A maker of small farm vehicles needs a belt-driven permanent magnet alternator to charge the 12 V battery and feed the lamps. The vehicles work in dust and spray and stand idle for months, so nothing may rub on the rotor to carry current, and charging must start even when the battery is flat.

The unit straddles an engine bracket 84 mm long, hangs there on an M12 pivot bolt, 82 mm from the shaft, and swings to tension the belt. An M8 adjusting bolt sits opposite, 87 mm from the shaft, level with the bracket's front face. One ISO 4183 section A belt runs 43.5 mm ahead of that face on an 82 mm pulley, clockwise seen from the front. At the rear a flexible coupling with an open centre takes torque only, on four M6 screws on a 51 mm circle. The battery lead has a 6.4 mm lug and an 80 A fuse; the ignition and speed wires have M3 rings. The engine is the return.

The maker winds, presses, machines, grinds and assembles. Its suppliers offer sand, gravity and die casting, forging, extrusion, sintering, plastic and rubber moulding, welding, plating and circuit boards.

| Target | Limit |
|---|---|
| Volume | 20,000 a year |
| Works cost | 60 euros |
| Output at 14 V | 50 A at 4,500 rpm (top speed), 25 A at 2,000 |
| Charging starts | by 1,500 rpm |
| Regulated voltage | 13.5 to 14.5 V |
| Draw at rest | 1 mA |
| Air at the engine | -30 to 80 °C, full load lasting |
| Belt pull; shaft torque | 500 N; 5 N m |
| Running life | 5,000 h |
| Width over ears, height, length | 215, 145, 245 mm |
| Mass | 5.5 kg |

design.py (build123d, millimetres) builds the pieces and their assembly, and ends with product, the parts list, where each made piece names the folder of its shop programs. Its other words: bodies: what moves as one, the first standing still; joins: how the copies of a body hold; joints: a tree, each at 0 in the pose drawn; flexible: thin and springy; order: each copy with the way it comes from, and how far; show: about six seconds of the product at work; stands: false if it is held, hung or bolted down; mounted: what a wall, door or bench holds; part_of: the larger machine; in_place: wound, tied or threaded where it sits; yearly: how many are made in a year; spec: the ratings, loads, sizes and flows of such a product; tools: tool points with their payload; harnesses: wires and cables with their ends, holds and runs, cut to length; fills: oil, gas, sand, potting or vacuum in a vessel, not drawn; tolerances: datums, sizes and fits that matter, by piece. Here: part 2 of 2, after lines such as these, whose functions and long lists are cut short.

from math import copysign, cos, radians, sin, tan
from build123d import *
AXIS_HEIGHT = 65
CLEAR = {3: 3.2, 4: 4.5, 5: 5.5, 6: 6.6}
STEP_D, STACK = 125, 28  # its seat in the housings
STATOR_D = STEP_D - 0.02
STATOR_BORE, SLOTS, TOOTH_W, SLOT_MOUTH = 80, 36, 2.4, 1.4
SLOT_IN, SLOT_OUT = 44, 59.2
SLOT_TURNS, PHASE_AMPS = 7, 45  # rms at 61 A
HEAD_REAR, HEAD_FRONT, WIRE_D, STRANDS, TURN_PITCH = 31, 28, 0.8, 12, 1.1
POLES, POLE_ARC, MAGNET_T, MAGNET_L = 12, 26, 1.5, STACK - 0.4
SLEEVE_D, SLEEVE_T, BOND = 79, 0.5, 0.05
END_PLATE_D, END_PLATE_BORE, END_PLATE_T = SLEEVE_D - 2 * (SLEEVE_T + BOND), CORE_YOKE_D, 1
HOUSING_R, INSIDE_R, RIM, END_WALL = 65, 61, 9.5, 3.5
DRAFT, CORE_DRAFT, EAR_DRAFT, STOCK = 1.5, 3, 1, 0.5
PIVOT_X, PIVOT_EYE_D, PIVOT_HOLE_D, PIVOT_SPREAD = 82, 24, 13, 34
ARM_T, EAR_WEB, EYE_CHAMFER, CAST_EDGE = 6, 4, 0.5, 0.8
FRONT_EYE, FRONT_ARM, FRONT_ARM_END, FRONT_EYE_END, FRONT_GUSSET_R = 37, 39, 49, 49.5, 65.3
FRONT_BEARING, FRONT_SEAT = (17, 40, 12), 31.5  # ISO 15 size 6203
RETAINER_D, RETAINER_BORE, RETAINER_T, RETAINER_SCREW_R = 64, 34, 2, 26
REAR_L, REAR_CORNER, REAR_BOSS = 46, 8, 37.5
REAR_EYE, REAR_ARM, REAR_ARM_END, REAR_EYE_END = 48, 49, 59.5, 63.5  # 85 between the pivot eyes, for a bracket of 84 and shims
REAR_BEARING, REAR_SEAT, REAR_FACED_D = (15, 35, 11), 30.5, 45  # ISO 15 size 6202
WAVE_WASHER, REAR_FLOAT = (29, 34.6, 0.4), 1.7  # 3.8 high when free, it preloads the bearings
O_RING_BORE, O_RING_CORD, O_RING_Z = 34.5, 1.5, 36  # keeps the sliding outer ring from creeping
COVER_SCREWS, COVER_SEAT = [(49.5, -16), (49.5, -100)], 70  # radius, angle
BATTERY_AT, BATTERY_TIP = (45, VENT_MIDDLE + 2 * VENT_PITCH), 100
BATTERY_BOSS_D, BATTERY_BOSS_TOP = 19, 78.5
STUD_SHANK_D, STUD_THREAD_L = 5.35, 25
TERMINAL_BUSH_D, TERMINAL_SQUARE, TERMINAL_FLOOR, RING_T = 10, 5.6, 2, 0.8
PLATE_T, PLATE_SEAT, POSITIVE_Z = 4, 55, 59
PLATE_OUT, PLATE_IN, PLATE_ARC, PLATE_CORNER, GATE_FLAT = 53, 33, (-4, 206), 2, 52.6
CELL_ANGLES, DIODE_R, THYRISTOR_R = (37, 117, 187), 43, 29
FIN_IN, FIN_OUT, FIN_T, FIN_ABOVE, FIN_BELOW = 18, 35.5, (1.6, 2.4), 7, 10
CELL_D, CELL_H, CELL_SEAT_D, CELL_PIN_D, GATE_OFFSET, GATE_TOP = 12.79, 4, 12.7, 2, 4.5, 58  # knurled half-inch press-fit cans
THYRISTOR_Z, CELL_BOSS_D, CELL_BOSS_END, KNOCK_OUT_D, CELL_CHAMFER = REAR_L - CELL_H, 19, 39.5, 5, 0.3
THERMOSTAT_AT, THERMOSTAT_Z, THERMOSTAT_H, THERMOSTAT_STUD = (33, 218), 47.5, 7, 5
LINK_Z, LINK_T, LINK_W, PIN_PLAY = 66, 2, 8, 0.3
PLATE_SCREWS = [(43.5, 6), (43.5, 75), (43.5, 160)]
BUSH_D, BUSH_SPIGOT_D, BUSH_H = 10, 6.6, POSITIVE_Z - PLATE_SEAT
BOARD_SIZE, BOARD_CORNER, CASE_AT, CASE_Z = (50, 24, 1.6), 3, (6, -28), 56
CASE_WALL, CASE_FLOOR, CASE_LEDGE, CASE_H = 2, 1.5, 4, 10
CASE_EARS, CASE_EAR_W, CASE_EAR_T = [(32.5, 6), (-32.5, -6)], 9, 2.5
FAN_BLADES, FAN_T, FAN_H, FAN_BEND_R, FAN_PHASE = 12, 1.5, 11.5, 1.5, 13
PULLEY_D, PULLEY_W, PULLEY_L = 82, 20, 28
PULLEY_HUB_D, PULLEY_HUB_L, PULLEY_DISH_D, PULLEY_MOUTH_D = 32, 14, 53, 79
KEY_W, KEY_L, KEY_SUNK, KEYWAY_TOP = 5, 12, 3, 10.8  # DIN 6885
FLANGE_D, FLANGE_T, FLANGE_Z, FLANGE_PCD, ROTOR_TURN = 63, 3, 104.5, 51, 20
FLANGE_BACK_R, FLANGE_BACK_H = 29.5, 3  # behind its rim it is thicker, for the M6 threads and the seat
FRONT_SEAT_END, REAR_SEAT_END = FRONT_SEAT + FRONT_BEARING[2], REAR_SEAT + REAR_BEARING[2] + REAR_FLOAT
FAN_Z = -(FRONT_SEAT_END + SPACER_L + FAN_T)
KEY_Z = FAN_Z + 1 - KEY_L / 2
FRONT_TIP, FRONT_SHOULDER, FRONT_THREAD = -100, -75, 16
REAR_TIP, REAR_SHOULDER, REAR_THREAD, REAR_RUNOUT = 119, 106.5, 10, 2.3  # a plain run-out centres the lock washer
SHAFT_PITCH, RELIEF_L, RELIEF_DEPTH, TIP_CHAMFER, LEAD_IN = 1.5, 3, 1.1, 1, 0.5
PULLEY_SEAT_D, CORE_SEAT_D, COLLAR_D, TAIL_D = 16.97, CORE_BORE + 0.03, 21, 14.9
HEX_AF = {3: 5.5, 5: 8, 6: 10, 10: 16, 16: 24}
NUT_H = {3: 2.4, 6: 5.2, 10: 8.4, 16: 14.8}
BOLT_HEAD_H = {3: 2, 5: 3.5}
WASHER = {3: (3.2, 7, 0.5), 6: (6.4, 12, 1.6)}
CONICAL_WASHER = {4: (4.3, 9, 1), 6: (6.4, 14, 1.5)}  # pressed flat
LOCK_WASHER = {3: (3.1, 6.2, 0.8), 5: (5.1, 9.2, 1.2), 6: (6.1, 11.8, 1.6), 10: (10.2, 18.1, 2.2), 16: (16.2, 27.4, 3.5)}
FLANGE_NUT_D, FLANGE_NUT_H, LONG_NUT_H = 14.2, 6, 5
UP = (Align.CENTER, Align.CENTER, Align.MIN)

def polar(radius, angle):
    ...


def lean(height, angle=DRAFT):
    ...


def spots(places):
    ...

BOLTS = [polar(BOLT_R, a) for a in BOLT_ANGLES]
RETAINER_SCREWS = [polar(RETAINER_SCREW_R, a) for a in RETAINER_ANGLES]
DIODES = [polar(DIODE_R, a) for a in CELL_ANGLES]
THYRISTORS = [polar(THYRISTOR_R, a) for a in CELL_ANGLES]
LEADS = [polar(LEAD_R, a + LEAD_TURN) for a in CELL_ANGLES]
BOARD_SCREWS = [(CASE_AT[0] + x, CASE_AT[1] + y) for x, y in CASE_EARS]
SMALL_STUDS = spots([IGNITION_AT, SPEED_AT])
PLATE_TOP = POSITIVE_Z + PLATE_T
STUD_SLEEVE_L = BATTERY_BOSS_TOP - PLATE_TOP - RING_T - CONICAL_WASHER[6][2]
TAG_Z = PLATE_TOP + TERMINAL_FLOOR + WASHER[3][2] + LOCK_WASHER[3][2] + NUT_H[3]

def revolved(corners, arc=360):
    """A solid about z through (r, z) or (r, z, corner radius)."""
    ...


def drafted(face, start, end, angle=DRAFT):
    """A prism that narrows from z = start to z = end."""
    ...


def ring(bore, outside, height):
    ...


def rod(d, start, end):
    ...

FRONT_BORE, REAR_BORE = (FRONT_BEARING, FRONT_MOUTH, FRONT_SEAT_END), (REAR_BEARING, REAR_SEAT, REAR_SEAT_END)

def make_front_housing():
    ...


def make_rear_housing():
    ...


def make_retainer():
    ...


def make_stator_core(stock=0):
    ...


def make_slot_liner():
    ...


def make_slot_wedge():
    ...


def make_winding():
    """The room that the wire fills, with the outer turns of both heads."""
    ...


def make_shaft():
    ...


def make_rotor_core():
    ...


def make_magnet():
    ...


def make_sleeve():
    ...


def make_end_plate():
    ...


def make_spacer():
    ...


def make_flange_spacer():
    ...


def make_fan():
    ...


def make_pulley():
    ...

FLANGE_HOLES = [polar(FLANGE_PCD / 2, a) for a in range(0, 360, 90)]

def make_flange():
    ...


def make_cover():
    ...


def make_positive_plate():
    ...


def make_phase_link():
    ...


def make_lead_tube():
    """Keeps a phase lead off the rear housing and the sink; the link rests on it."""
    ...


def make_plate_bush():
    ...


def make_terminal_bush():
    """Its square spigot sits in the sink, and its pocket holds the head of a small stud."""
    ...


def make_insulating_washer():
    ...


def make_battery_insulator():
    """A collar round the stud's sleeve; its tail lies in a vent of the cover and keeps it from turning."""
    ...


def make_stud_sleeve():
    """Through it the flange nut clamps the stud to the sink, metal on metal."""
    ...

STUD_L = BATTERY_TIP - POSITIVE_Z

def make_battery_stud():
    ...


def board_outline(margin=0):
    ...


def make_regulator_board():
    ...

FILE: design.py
def make_regulator_case():
    """The board lies on a ledge, under potting."""
    with BuildPart() as case:
        add(drafted(board_outline(CASE_WALL + 0.5), 0, CASE_H))
        for x, y in CASE_EARS:
            with BuildSketch(mode=Mode.PRIVATE) as lug:
                SlotCenterPoint((0.8 * x, y), (x, y), CASE_EAR_W)
            add(drafted(lug.sketch, 0, CASE_EAR_T, CORE_DRAFT))
        add([drafted(board_outline(0.7), CASE_H, CASE_LEDGE, CORE_DRAFT), drafted(board_outline(-0.6), CASE_LEDGE, CASE_FLOOR, CORE_DRAFT)], mode=Mode.SUBTRACT)
        fillet(case.faces().filter_by(Plane.XY).sort_by(Axis.Z)[1].edges(), CAST_EDGE)
        with Locations(CASE_EARS):
            Cone(CLEAR[4] / 2, CLEAR[4] / 2 + lean(CASE_EAR_T, CORE_DRAFT), CASE_EAR_T, align=UP, mode=Mode.SUBTRACT)
    return case.part


# Bought parts


def hexagon(d, height):
    flat = HEX_AF[d] / 2
    with BuildPart() as body:
        with BuildSketch():
            RegularPolygon(flat, 6, major_radius=False)
        extrude(amount=height)
        add(revolved([(0, 0), (0.95 * flat, 0), (1.2 * flat, 0.15 * flat), (1.2 * flat, height - 0.15 * flat), (0.95 * flat, height), (0, height)]), mode=Mode.INTERSECT)
    return body.part


def make_nut(d, height=None):
    with BuildPart() as nut:
        add(hexagon(d, height or NUT_H[d]))
        Hole(d / 2)
    return nut.part


def make_flange_nut():
    with BuildPart() as nut:
        add(hexagon(6, FLANGE_NUT_H))
        add(revolved([(0, 0), (FLANGE_NUT_D / 2, 0), (FLANGE_NUT_D / 2, 1.1), (4.5, 2.2), (0, 2.2)]))
        Hole(6 / 2)
    return nut.part


def make_bolt(d, length):
    with BuildPart() as bolt:
        add([hexagon(d, BOLT_HEAD_H[d]), rod(d, -length, 0)])
    return bolt.part


def make_through_bolt():
    with BuildPart() as bolt:
        add(make_bolt(5, 70))
        with Locations((0, 0, BOLT_HEAD_H[5] - 0.3)):
            Cone(2.8, 3.2, 0.3, align=UP, mode=Mode.SUBTRACT)  # the header's dish
    return bolt.part


def make_pan_screw(length):
    """ISO 7045 M4."""
    with BuildPart() as screw:
        add(revolved([(0, -length), (2, -length), (2, 0), (4, 0), (4, 3.1, 1.7), (0, 3.1)]))
        for plane in (Plane.XZ, Plane.YZ):
            with BuildSketch(plane):
                Polygon((-0.8, 1), (0.8, 1), (2.2, 3.2), (-2.2, 3.2), align=None)
            extrude(amount=0.5, both=True, mode=Mode.SUBTRACT)
    return screw.part


def make_lock_washer(d):
    bore, outside, thick = LOCK_WASHER[d]
    with BuildPart() as washer:
        add(ring(bore, outside, thick))
        with Locations(Location((outside / 2, 0, thick / 2), (30, 0, 0))):
            Box(outside / 2, 0.5, 4 * thick, mode=Mode.SUBTRACT)
    return washer.part


def make_key():
    with BuildPart() as key:
        with BuildSketch():
            SlotOverall(KEY_L, KEY_W)
        extrude(amount=KEY_W)
    return key.part


def make_bearing(bore, outside, width):
    """The inner and the outer ring."""
    race = bore + 0.32 * (outside - bore)
    return ring(bore, race, width), ring(race + 0.1, outside, width)


def make_wave_washer():
    bore, outside, thick = WAVE_WASHER
    wave = (REAR_FLOAT - thick) / 2
    rims = [Edge.make_spline([(*polar(d / 2, a), wave + wave * cos(radians(3 * a))) for a in range(0, 360, 10)], periodic=True) for d in (bore, outside)]
    with BuildPart() as washer:
        extrude(Face.make_surface_from_curves(*rims), thick, dir=(0, 0, 1))
    return washer.part


def make_o_ring():
    with BuildPart() as o_ring:
        Torus((O_RING_BORE + O_RING_CORD) / 2, O_RING_CORD / 2)
    return o_ring.part


def make_cell(plate_z, gate=False):
    """A press-fit diode, or with a gate pin a thyristor; its main pin reaches through the phase link."""
    with BuildPart() as cell:
        add([rod(CELL_D, 0, CELL_H), rod(11, CELL_H, 6), rod(CELL_PIN_D, 6, LINK_Z + LINK_T + 0.8 - plate_z)])
        if gate:
            with Locations((-GATE_OFFSET, 0)):
                add(rod(1, 6, GATE_TOP - plate_z))
    return cell.part


def make_thermostat():
    with BuildPart() as thermostat:
        add([hexagon(6, THERMOSTAT_H), rod(4, -THERMOSTAT_STUD, 0)])
    return thermostat.part


FRAME = Location((0, 0, AXIS_HEIGHT), (90, 0, 0))


def at(z, spot=(0, 0), turn=0, flip=False):
    """The place of a piece at station z; flipped, it points toward the pulley."""
    return FRAME * Pos(*spot, z) * Rot(0, 0, turn) * Rot(180 * flip, 0, 0)


def point(z, spot=(0, 0)):
    return [round(v, 2) for v in at(z, spot).position]


if __name__ == "__main__":
    liner, wedge, magnet, end_plate, spacer = make_slot_liner(), make_slot_wedge(), make_magnet(), make_end_plate(), make_spacer()
    link, plate_bush, terminal_bush = make_phase_link(), make_plate_bush(), make_terminal_bush()
    diode, thyristor = make_cell(POSITIVE_Z), make_cell(THYRISTOR_Z, gate=True)
    short_screw, long_screw, through_bolt, small_stud = make_pan_screw(10), make_pan_screw(20), make_through_bolt(), make_bolt(3, 30)
    bolt_washer, small_washer, small_nut = make_lock_washer(5), ring(*WASHER[3]), make_nut(3)
    front_inner, front_outer = make_bearing(*FRONT_BEARING)
    rear_inner, rear_outer = make_bearing(*REAR_BEARING)
    slot_angles = range(0, 360, 360 // SLOTS)
    lug_seat, dish = BATTERY_BOSS_TOP + FLANGE_NUT_H, FAN_Z - PULLEY_HUB_L
    washer_seat, long_nut_seat = PLATE_TOP + TERMINAL_FLOOR, TAG_Z + RING_T + LOCK_WASHER[3][2]
    small_lug_seat = long_nut_seat + LONG_NUT_H  # just above the cover
    assembly = Compound(children=[
        at(0, flip=True) * make_front_housing(),  # Front housing-1
        at(0) * make_rear_housing(),  # Rear housing-1
        at(0) * make_stator_core(),  # Stator core-1
        *[at(0, turn=a) * liner for a in slot_angles],  # Slot liner
        *[at(0, polar(SLOT_IN, a), a) * Plane.YZ.location * wedge for a in slot_angles],  # Slot wedge
        at(0) * make_winding(),  # Winding-1
        *[at(REAR_BOSS, s) * bolt_washer for s in BOLTS],  # Bolt lock washer
        *[at(REAR_BOSS + LOCK_WASHER[5][2], s) * through_bolt for s in BOLTS],  # Through bolt
        at(-FRONT_SEAT, flip=True) * front_outer,  # Front bearing outer ring-1
        at(-FRONT_SEAT, flip=True) * front_inner,  # Front bearing inner ring-1
        at(REAR_SEAT) * rear_outer,  # Rear bearing outer ring-1
        at(REAR_SEAT) * rear_inner,  # Rear bearing inner ring-1
        at(REAR_SEAT_END - REAR_FLOAT) * make_wave_washer(),  # Wave washer-1
        at(O_RING_Z) * make_o_ring(),  # Bearing O-ring-1
        at(-FRONT_SEAT) * make_retainer(),  # Bearing retainer-1
        *[at(RETAINER_T - FRONT_SEAT, s) * short_screw for s in RETAINER_SCREWS],  # Retainer screw, thread lock
        at(0, turn=ROTOR_TURN) * make_shaft(),  # Shaft-1
        at(-STACK / 2) * make_rotor_core(),  # Rotor core-1
        *[at(0, turn=a) * magnet for a in range(0, 360, 360 // POLES)],  # Magnet
        *[at(z) * end_plate for z in (STACK / 2, -STACK / 2 - END_PLATE_T)],  # Rotor end plate
        at(-STACK / 2 - END_PLATE_T) * make_sleeve(),  # Rotor sleeve-1
        *[at(z) * spacer for z in (-FRONT_SEAT, FAN_Z + FAN_T)],  # Spacer
        at(KEY_Z, polar(FRONT_BEARING[0] / 2 - KEY_SUNK, ROTOR_TURN), ROTOR_TURN) * Rot(0, 90, 0) * make_key(),  # Key-1
        at(FAN_Z, turn=ROTOR_TURN) * make_fan(),  # Fan-1
        at(FAN_Z, turn=ROTOR_TURN, flip=True) * make_pulley(),  # Pulley-1
        at(dish, flip=True) * make_lock_washer(16),  # Pulley lock washer-1
        at(dish - LOCK_WASHER[16][2], flip=True) * make_nut(16),  # Pulley nut-1
        at(REAR_SEAT + REAR_BEARING[2]) * make_flange_spacer(),  # Flange spacer-1
        at(FLANGE_Z, turn=ROTOR_TURN) * make_flange(),  # Flange-1
        at(FLANGE_Z + FLANGE_T, turn=45) * make_lock_washer(10),  # Flange lock washer-1
        at(FLANGE_Z + FLANGE_T + LOCK_WASHER[10][2], turn=40) * make_nut(10),  # Rear nut-1
        at(POSITIVE_Z) * make_positive_plate(),  # Positive heat sink-1
        *[at(THYRISTOR_Z, s, a) * thyristor for s, a in zip(THYRISTORS, CELL_ANGLES)],  # Thyristor
        at(THERMOSTAT_Z, polar(*THERMOSTAT_AT), THERMOSTAT_AT[1]) * make_thermostat(),  # Thermostat-1
        *[at(POSITIVE_Z, s) * diode for s in DIODES],  # Diode
        *[at(HEAD_REAR, s) * make_lead_tube() for s in LEADS],  # Lead tube
        *[at(LINK_Z, turn=a) * link for a in CELL_ANGLES],  # Phase link
        *[at(POSITIVE_Z, s, flip=True) * plate_bush for s in spots(PLATE_SCREWS)],  # Plate bush
        *[at(PLATE_TOP, s) * plate_bush for s in spots(PLATE_SCREWS)],  # Plate bush
        *[at(PLATE_TOP + BUSH_H, s) * ring(*CONICAL_WASHER[4]) for s in spots(PLATE_SCREWS)],  # Bridge spring washer
        *[at(PLATE_TOP + BUSH_H + CONICAL_WASHER[4][2], s) * long_screw for s in spots(PLATE_SCREWS)],  # Bridge screw, thread lock
        at(POSITIVE_Z, polar(*BATTERY_AT)) * make_battery_stud(),  # Battery stud-1
        at(PLATE_TOP + RING_T, polar(*BATTERY_AT)) * ring(*CONICAL_WASHER[6]),  # Stud spring washer-1
        at(BATTERY_BOSS_TOP - STUD_SLEEVE_L, polar(*BATTERY_AT)) * make_stud_sleeve(),  # Stud sleeve-1
        at(0, polar(*BATTERY_AT), BATTERY_AT[1]) * make_battery_insulator(),  # Stud insulator-1
        at(BATTERY_BOSS_TOP, polar(*BATTERY_AT), 30) * make_flange_nut(),  # Stud flange nut-1
        at(lug_seat, polar(*BATTERY_AT)) * ring(*WASHER[6]),  # Lug washer-1
        at(lug_seat + WASHER[6][2], polar(*BATTERY_AT)) * make_lock_washer(6),  # Lug lock washer-1
        at(lug_seat + WASHER[6][2] + LOCK_WASHER[6][2], polar(*BATTERY_AT)) * make_nut(6),  # Lug nut-1
        *[at(POSITIVE_Z - TERMINAL_FLOOR, s, flip=True) * small_stud for s in SMALL_STUDS],  # Terminal screw
        *[at(POSITIVE_Z, s) * terminal_bush for s in SMALL_STUDS],  # Terminal bush
        *[at(PLATE_TOP, s) * make_insulating_washer() for s in SMALL_STUDS],  # Insulating washer
        *[at(z, s) * small_washer for z in (washer_seat, small_lug_seat) for s in SMALL_STUDS],  # Terminal washer
        *[at(z, s) * make_lock_washer(3) for z in (washer_seat + WASHER[3][2], TAG_Z + RING_T) for s in SMALL_STUDS],  # Terminal lock washer
        *[at(z, s) * small_nut for z in (TAG_Z - NUT_H[3], small_lug_seat + WASHER[3][2]) for s in SMALL_STUDS],  # Terminal nut
        *[at(long_nut_seat, s) * make_nut(3, LONG_NUT_H) for s in SMALL_STUDS],  # Terminal long nut
        at(CASE_Z, CASE_AT) * make_regulator_case(),  # Regulator case-1
        at(CASE_Z + CASE_LEDGE, CASE_AT) * make_regulator_board(),  # Regulator board-1
        *[at(CASE_Z + CASE_EAR_T + under, s) * short_screw for s, under in zip(BOARD_SCREWS, (RING_T, 0))],  # Board screw, thread lock
        at(0) * make_cover(),  # Cover-1
        *[at(COVER_SEAT, s) * make_pan_screw(8) for s in spots(COVER_SCREWS)],  # Cover screw, thread lock
    ])


def copies(name, count, first=1):
    return [f"{name}-{k}" for k in range(first, first + count)]


def made(folder, material, finish, **more):
    return {"folder": folder, "material": material, "finish": finish, **more}


def thread(d, pitch, start, end, spot=(0, 0), male=False):
    return {"male": male, "d": d, "pitch": pitch, "from": [*spot, start], "to": [*spot, end]}


def lock_washer(d):
    return {"bought": "spring lock washer M{}, DIN 127 B, {} x {} x {}".format(d, *LOCK_WASHER[d]), "material": "zinc steel", "finish": "zinc steel"}


def conical_washer(d):
    return {"bought": "conical spring washer M{}, DIN 6796, {} x {} x {}".format(d, *CONICAL_WASHER[d]), "material": "spring steel", "finish": "zinc steel"}


def sealed_bearing(number, size):
    return {"bought": "ball bearing {}-2RS C3, FKM seals, grease for 160 C, {} x {} x {}".format(number, *size), "material": "bearing steel 100Cr6", "finish": "bright steel"}


def housing_bands(bearing, seat, seat_end, fit, eye_face):
    """The stator's step locates a housing; the bearing seat runs true to it."""
    step, bore = [0, STEP_D / 2, RIM + 2], bearing[1] / 2
    return {"datums": [[0, INSIDE_R + 1, STACK / 2], step],
            "features": [{"at": step, "size": "H7"}, {"at": [0, bore, seat + 2], "size": fit, "position": 0.05, "ra": 0.8},
                         {"at": [0, bore + 2, seat], "place": 0.03}, {"at": [0, bore - 1, seat_end], "place": 0.03},
                         {"at": [PIVOT_X, PIVOT_HOLE_D / 2 + 3, eye_face], "place": 0.1}]}


def journal_band(d, z):
    return {"at": [0, d / 2, z], "size": "js5", "ra": 0.4}


def put(names, way, travel=60):
    return {"put": [names] if isinstance(names, str) else names, "from": way, "travel": travel}


def radial(angle):
    x, z = polar(1, angle)
    return [round(x, 4), 0, round(z, 4)]


REAR, FRONT = [0, -1, 0], [0, 1, 0]
YELLOW_ZINC = "brass"
LINERS, WEDGES, MAGNETS = copies("Slot liner", SLOTS), copies("Slot wedge", SLOTS), copies("Magnet", POLES)
LOOM_R, LOOM_Z = 21.5, POSITIVE_Z + FIN_ABOVE + 2.5
GATE_WIRE = "AWG24 PTFE"


def phase_lead(k, phase):
    """The twelve wires of a phase in PTFE sleeving and glass braid; they are led through the rear housing as it goes on"""
    return {"name": f"Phase {phase}", "after": "Phase link-3",
            "ends": {"coil": {"on": "Winding-1", "by": "lead", "at": point(HEAD_REAR, LEADS[k]), "out": REAR},
                     "link": {"on": f"Phase link-{k + 1}", "by": "solder", "at": point(LINK_Z, LEADS[k]), "out": FRONT}},
            "runs": [{"via": ["coil", 33, "link"], "cover": "white braid"}],
            "wires": [[phase, "coil.1", "link.1", "6 mm2 PTFE red", PHASE_AMPS]]}


def gate_end(k):
    return {"on": f"Thyristor-{k + 1}", "by": "solder", "at": point(GATE_TOP, polar(THYRISTOR_R - GATE_OFFSET, CELL_ANGLES[k])), "out": REAR}


def tag_end(screw, d, z, spot, angle):
    return {"on": screw, "by": f"ring M{d}", "at": point(z, spot), "out": radial(angle), "row": REAR}


def on_loom(angle, **more):
    return {"at": point(LOOM_Z, polar(LOOM_R, angle)), "along": radial(angle + 90), **more}


CONTROL_LOOM = {
    "name": "Regulator loom", "after": "Board screw, thread lock-1",  # its wires are soldered to the board before that is potted
    "ends": {"board": {"board": "Regulator board-1", "ref": "J1", "out": REAR},
             "sense pad": {"board": "Regulator board-1", "ref": "J3", "out": REAR},
             "output": tag_end("Battery stud-1", 6, PLATE_TOP, polar(*BATTERY_AT), -30),
             "ignition": tag_end("Terminal screw-1", 3, TAG_Z, SMALL_STUDS[0], 245),
             "thermostat": {"on": "Thermostat-1", "by": "lead", "at": point(THERMOSTAT_Z + THERMOSTAT_H, polar(*THERMOSTAT_AT)), "out": REAR},
             "speed": tag_end("Terminal screw-2", 3, TAG_Z, SMALL_STUDS[1], 195),
             "phase": {"on": "Phase link-1", "by": "solder", "at": point(LINK_Z + LINK_T + 0.6, polar(PLATE_IN + 2, CELL_ANGLES[0])), "out": radial(-90)},
             **{f"gate{k + 1}": gate_end(k) for k in range(3)}},
    "holds": {f"dab{k}": on_loom(angle, by="glue", on="Positive heat sink-1") for k, angle in enumerate((12, 72, 162, 202), 1)},  # silicone
    "runs": [["board", 31, "dab1"], {"via": ["dab1", 24, "dab2", 35, "dab3"], "cover": "white braid"}, ["dab3", 16, "dab4", 34, "sense pad"], ["dab4", 22, "thermostat"],
             ["dab1", 19, "phase"], ["dab1", 16, "gate1"], ["dab2", 24, "gate2"], ["dab3", 16, "gate3"], ["dab2", 25, point(LOOM_Z + 2, polar(28, 88)), "speed"], ["dab3", 32, "ignition"], ["dab3", 21, "output"]],
    "wires": [["KEY", "ignition.1", "thermostat.2", f"{GATE_WIRE} yellow", 0.01], ["RUN", "thermostat.1", "board.1", f"{GATE_WIRE} yellow", 0.01],
              ["PHASE", "board.5", "phase.1", f"{GATE_WIRE} white", 0.01], ["W", "board.6", "speed.1", f"{GATE_WIRE} black", 0.01],
              ["OUT", "sense pad.1", "output.1", f"{GATE_WIRE} red", 0.2],
              *[[f"G{k}", f"board.{5 - k}", f"gate{k}.1", f"{GATE_WIRE} {colour}", 0.07] for k, colour in ((1, "blue"), (2, "grey"), (3, "brown"))]]}
EARTH_LEAD = {
    "name": "Regulator earth", "after": "Board screw, thread lock-1",  # it comes on the board, and its tag goes on with this screw
    "ends": {"board": {"board": "Regulator board-1", "ref": "J2", "out": REAR},
             "tag": tag_end("Board screw, thread lock-1", 4, CASE_Z + CASE_EAR_T, BOARD_SCREWS[0], -90)},
    "runs": [["board", 23, "tag"]],
    "wires": [["GND", "board.1", "tag.1", f"{GATE_WIRE} black", 0.02]]}

product = {
    "name": "Permanent magnet alternator",
    "yearly": 20000,
    "part_of": "farm vehicle engine",
    "stands": False,
    "mounted": ["Front housing-1", "Rear housing-1"],
    "pieces": {
        "Front housing": made("front_housing", "aluminium A380", "aluminium"),
        "Rear housing": made("rear_housing", "aluminium A380", "aluminium"),
        "Stator core": made("stator_core", "electrical steel M400-50A", "black paint"),
        "Slot liner": made("slot_liner", "aramid paper", "white plastic"),
        "Slot wedge": made("slot_wedge", "aramid paper", "white plastic"),
        "Winding": made("winding", "copper winding", "#8a1a12 paint"),  # red wire enamel under clear varnish; the star point lies in the rear head
        "Bearing retainer": made("retainer", "steel DC01", "zinc steel"),
        "Shaft": made("shaft", "steel C45", "bright steel", threads=[thread(FRONT_THREAD, SHAFT_PITCH, FRONT_TIP, FRONT_SHOULDER - RELIEF_L, male=True),
                                                                    thread(REAR_THREAD, SHAFT_PITCH, REAR_TIP, REAR_SHOULDER + REAR_RUNOUT, male=True)]),
        "Rotor core": made("rotor_core", "sintered steel", "blackened steel"),
        "Magnet": made("magnet", "magnet NdFeB", "nickel"),
        "Rotor end plate": made("end_plate", "stainless steel 304", "stainless steel"),
        "Rotor sleeve": made("sleeve", "stainless steel 304", "stainless steel"),
        "Spacer": made("spacer", "mild steel S235", "blackened steel"),
        "Flange spacer": made("flange_spacer", "mild steel S235", "blackened steel"),
        "Fan": made("fan", "steel DC01", YELLOW_ZINC),
        "Pulley": made("pulley", "steel C45", "black paint"),
        "Flange": made("flange", "mild steel S235", YELLOW_ZINC, threads=[thread(6, 1, -FLANGE_BACK_H, FLANGE_T, s) for s in FLANGE_HOLES]),
        "Positive heat sink": made("positive_plate", "aluminium A380", "black paint"),
        "Phase link": made("phase_link", "copper ETP", "tin"),
        "Lead tube": made("lead_tube", "PTFE", "white plastic"),
        "Plate bush": made("plate_bush", "PPS-GF40", "black plastic"),
        "Insulating washer": made("insulating_washer", "PPS-GF40", "black plastic"),
        "Terminal bush": made("terminal_bush", "PPS-GF40", "black plastic"),
        "Stud insulator": made("battery_insulator", "PPS-GF40", "black plastic"),
        "Battery stud": made("battery_stud", "brass C260", "tin", threads=[thread(6, 1, STUD_L - STUD_THREAD_L, STUD_L, male=True)]),
        "Stud sleeve": made("stud_sleeve", "brass C260", "tin"),
        "Regulator case": made("regulator_case", "aluminium A380", "aluminium"),
        "Regulator board": made("regulator_board", "FR4", "green plastic"),
        "Cover": made("cover", "PA6-GF30 V0", "black plastic"),
        **{f"Front bearing {side} ring": sealed_bearing(6203, FRONT_BEARING) for side in ("outer", "inner")},
        **{f"Rear bearing {side} ring": sealed_bearing(6202, REAR_BEARING) for side in ("outer", "inner")},
        "Wave washer": {"bought": "wave spring washer for bearing 6202, 34.6 x 29 x 0.4, 60 N", "material": "spring steel", "finish": "bright steel", "grams": 0.9, "flexible": True},
        "Bearing O-ring": {"bought": f"ORING {O_RING_BORE}x{O_RING_CORD}", "material": "rubber FKM"},
        "Diode": {"bought": "press-fit rectifier diode 12.7 mm, 50 A 200 V, junction to 200 C, cathode on the knurled can", "material": "copper", "finish": "nickel", "grams": 7},
        "Thyristor": {"bought": "press-fit thyristor 12.7 mm, 50 A 200 V, gate 25 mA, junction to 150 C, anode on the knurled can", "material": "copper", "finish": "nickel", "grams": 8},
        "Thermostat": {"bought": "screw-in thermostat, opens at 118 C within 3 K and resets itself, 2.5 A, insulated, with PTFE leads, 10 across flats, stud M4 x 5",
                       "material": "aluminium", "finish": "aluminium", "grams": 2.5, "threads": [thread(4, 0.7, 0, -THERMOSTAT_STUD, male=True)]},
        "Key": {"bought": "parallel key DIN6885 A 5 x 5 x 12, steel C45", "material": "steel C45", "finish": "bright steel", "grams": 2.1},
        "Through bolt": {"bought": "ISO4017 M5x70", "material": "steel, class 8.8", "finish": YELLOW_ZINC},  # this length is sold as DIN 933
        "Bolt lock washer": lock_washer(5),
        "Pulley lock washer": lock_washer(16),
        "Flange lock washer": lock_washer(10),
        "Lug lock washer": lock_washer(6),
        "Terminal lock washer": lock_washer(3),
        "Pulley nut": {"bought": "hexagon nut ISO 8673 M16x1.5, class 8, zinc plated", "material": "steel, class 8", "finish": "zinc steel", "threads": [thread(FRONT_THREAD, SHAFT_PITCH, 0, NUT_H[16])]},
        "Rear nut": {"bought": "ISO4032 M10"},
        "Lug nut": {"bought": "ISO4032 M6"},
        "Lug washer": {"bought": "ISO7089 M6"},
        "Stud flange nut": {"bought": "flange nut M6, smooth, class 8, zinc plated, DIN 6923", "material": "steel, class 8", "finish": "zinc steel", "grams": 3.8, "threads": [thread(6, 1, 0, FLANGE_NUT_H)]},
        "Terminal screw": {"bought": "ISO4017 M3x30"},
        "Terminal nut": {"bought": "ISO4032 M3"},
        "Terminal washer": {"bought": "ISO7089 M3"},
        "Terminal long nut": {"bought": "long hexagon nut M3, 5 high, 5.5 across flats, nickel-plated brass", "material": "brass", "finish": "nickel", "grams": 0.9, "threads": [thread(3, 0.5, 0, LONG_NUT_H)]},
        "Bridge spring washer": conical_washer(4),
        "Stud spring washer": conical_washer(6),
        "Bridge screw, thread lock": {"bought": "ISO7045 M4x20"},
        **{f"{name} screw, thread lock": {"bought": "ISO7045 M4x10"} for name in ("Retainer", "Board")},
        "Cover screw, thread lock": {"bought": "ISO7045 M4x8"},
    },
    "bodies": {
        "frame": ["Front housing-1"],
        "rotor": ["Shaft-1", "Rotor core-1", *MAGNETS, *copies("Rotor end plate", 2), "Rotor sleeve-1", *copies("Spacer", 2), "Front bearing inner ring-1",
                  "Rear bearing inner ring-1", "Key-1", "Fan-1", "Pulley-1", "Pulley lock washer-1", "Pulley nut-1", "Flange spacer-1", "Flange-1", "Flange lock washer-1", "Rear nut-1"],
    },
    "joins": [
        ["Rotor core-1", "Shaft-1", "press"],
        *[[name, "Rotor core-1", "glue"] for name in MAGNETS + copies("Rotor end plate", 2)],
        *[["Rotor sleeve-1", name, "glue"] for name in MAGNETS],
        *[[name, other, "glue"] for name in LINERS for other in ("Stator core-1", "Winding-1")],  # liners and wedges are bonded by the impregnating varnish
        *[[name, "Winding-1", "glue"] for name in WEDGES],
        ["Battery stud-1", "Positive heat sink-1", "press"],
        *[[name, "Positive heat sink-1", "press"] for name in copies("Diode", 3)],
        *[[name, "Rear housing-1", "press"] for name in copies("Thyristor", 3)],  # pressed home on heat-sink paste of 3 W/mK, which goes on the seat's floor only
        *[[f"Phase link-{k}", f"{cell}-{k}", "solder"] for k in (1, 2, 3) for cell in ("Diode", "Thyristor")],  # a solder that melts at 300 C
        ["Regulator board-1", "Regulator case-1", "glue"],
    ],
    "fills": [{"in": "Regulator case-1", "of": "silicone potting", "litres": 0.007}],
    "joints": [{"name": "shaft", "type": "hinge", "on": "frame", "moves": "rotor", "at": point(0), "axis": REAR}],  # clockwise, seen from the pulley
    "harnesses": [*[phase_lead(k, phase) for k, phase in enumerate("ABC")], CONTROL_LOOM, EARTH_LEAD],
    "order": [
        put("Front housing-1", REAR),
        put(["Front bearing outer ring-1", "Front bearing inner ring-1"], REAR),
        put("Bearing retainer-1", REAR),
        put(copies("Retainer screw, thread lock", 3), REAR),
        {"group": "stator", "steps": [
            put("Stator core-1", REAR),
            put(LINERS, REAR),
            {"put": ["Winding-1"], "in_place": "wound"},
            put(WEDGES, REAR)]},
        put("@stator", REAR, 160),
        {"group": "rotor", "steps": [
            put("Shaft-1", REAR),
            put("Rotor core-1", FRONT, 130),
            put(MAGNETS, FRONT, 130),
            put("Rotor end plate-1", REAR, 130),
            put("Rotor end plate-2", FRONT, 130),
            put("Rotor sleeve-1", FRONT, 130),
            put("Spacer-1", FRONT, 100),
            put(["Rear bearing outer ring-1", "Rear bearing inner ring-1"], REAR, 100)]},
        put("@rotor", REAR, 110),  # the front bearing guides the shaft before the magnets reach the stator; both journals are a light press
        {"group": "rear end", "steps": [
            put("Rear housing-1", REAR),
            put(copies("Thyristor", 3), REAR),
            put("Thermostat-1", REAR),
            put("Wave washer-1", FRONT),
            put("Bearing O-ring-1", FRONT)]},
        put("@rear end", REAR, 120),
        put(copies("Bolt lock washer", 4), REAR),
        put(copies("Through bolt", 4), REAR, 110),
        put(copies("Plate bush", 3), REAR),
        {"group": "positive side", "steps": [
            put("Positive heat sink-1", REAR),
            put(copies("Diode", 3), REAR),
            put("Battery stud-1", FRONT),
            put(copies("Terminal bush", 2), FRONT),
            put(copies("Terminal screw", 2), FRONT),
            *[put(copies(name, 2), REAR) for name in ("Insulating washer", "Terminal washer", "Terminal lock washer", "Terminal nut")]]},
        put("@positive side", REAR, 80),
        put(copies("Plate bush", 3, 4), REAR),
        put(copies("Bridge spring washer", 3), REAR),
        put(copies("Bridge screw, thread lock", 3), REAR),
        put(copies("Lead tube", 3), REAR, 80),
        put(copies("Phase link", 3), REAR),
        {"group": "regulator", "steps": [put("Regulator case-1", REAR), put("Regulator board-1", REAR)]},
        put("@regulator", REAR, 80),
        put(copies("Board screw, thread lock", 2), REAR),
        put(copies("Terminal lock washer", 2, 3), REAR),
        put(copies("Terminal long nut", 2), REAR),
        put(copies("Terminal washer", 2, 3), REAR),
        put(copies("Terminal nut", 2, 3), REAR),
        put("Stud spring washer-1", REAR),
        put("Stud sleeve-1", REAR),
        put("Cover-1", REAR, 80),
        put(copies("Cover screw, thread lock", 2), REAR),
        *[put(name, REAR) for name in ("Stud insulator-1", "Stud flange nut-1", "Lug washer-1", "Lug lock washer-1", "Lug nut-1")],
        put("Spacer-2", FRONT),
        put("Key-1", radial(ROTOR_TURN)),
        *[put(name, FRONT) for name in ("Fan-1", "Pulley-1", "Pulley lock washer-1", "Pulley nut-1")],
        *[put(name, REAR, 90) for name in ("Flange spacer-1", "Flange-1", "Flange lock washer-1", "Rear nut-1")],
    ],
    "tolerances": {"Front housing": housing_bands(*FRONT_BORE, [-0.025, 0], FRONT_EYE), "Rear housing": housing_bands(*REAR_BORE, "H6", REAR_EYE),  # M7 grips the front ring
                   "Stator core": {"features": [{"at": [STATOR_D / 2, 0, 0], "size": "h6"}]},
                   "Rotor sleeve": {"features": [{"at": [SLEEVE_D / 2, 0, STACK / 2], "size": "h8"}, {"at": [SLEEVE_D / 2 - SLEEVE_T, 0, STACK / 2], "size": "H8"}]},
                   "Shaft": {"features": [journal_band(FRONT_BEARING[0], -FRONT_SEAT - 5), journal_band(CORE_SEAT_D, 0), journal_band(REAR_BEARING[0], REAR_SEAT + 5)]}},
    "show": [{"move": {"shaft": 1080}, "seconds": 6, "steady": True}],
    # The thermostat opens before the thyristors overheat for want of air; the vehicle fuses the battery lead at 80 A.
    "spec": {"volts": 14, "amps": 57, "watts": 800, "hz": 450, "ka": 0.6, "watts_lost": 330, "cooling": "fan", "rpm": 4500, "use": "farm vehicle", "celsius": [-30, 80],
             "mates": [["Battery stud-1", "stud M6"], ["Flange-1", f"PCD {FLANGE_PCD}"]],
             "swap": {"pull": [0, 0, 1], "grip": "Front housing-1", "release": "pivot and adjusting bolts", "live": False, "tools": True},
             "loads": [{"on": "Pulley-1", "newtons": 500, "way": [0, 0, -1], "at": point(FAN_Z - PULLEY_L + PULLEY_W / 2)}, {"joint": "shaft", "newton_metres": 5}]},
}
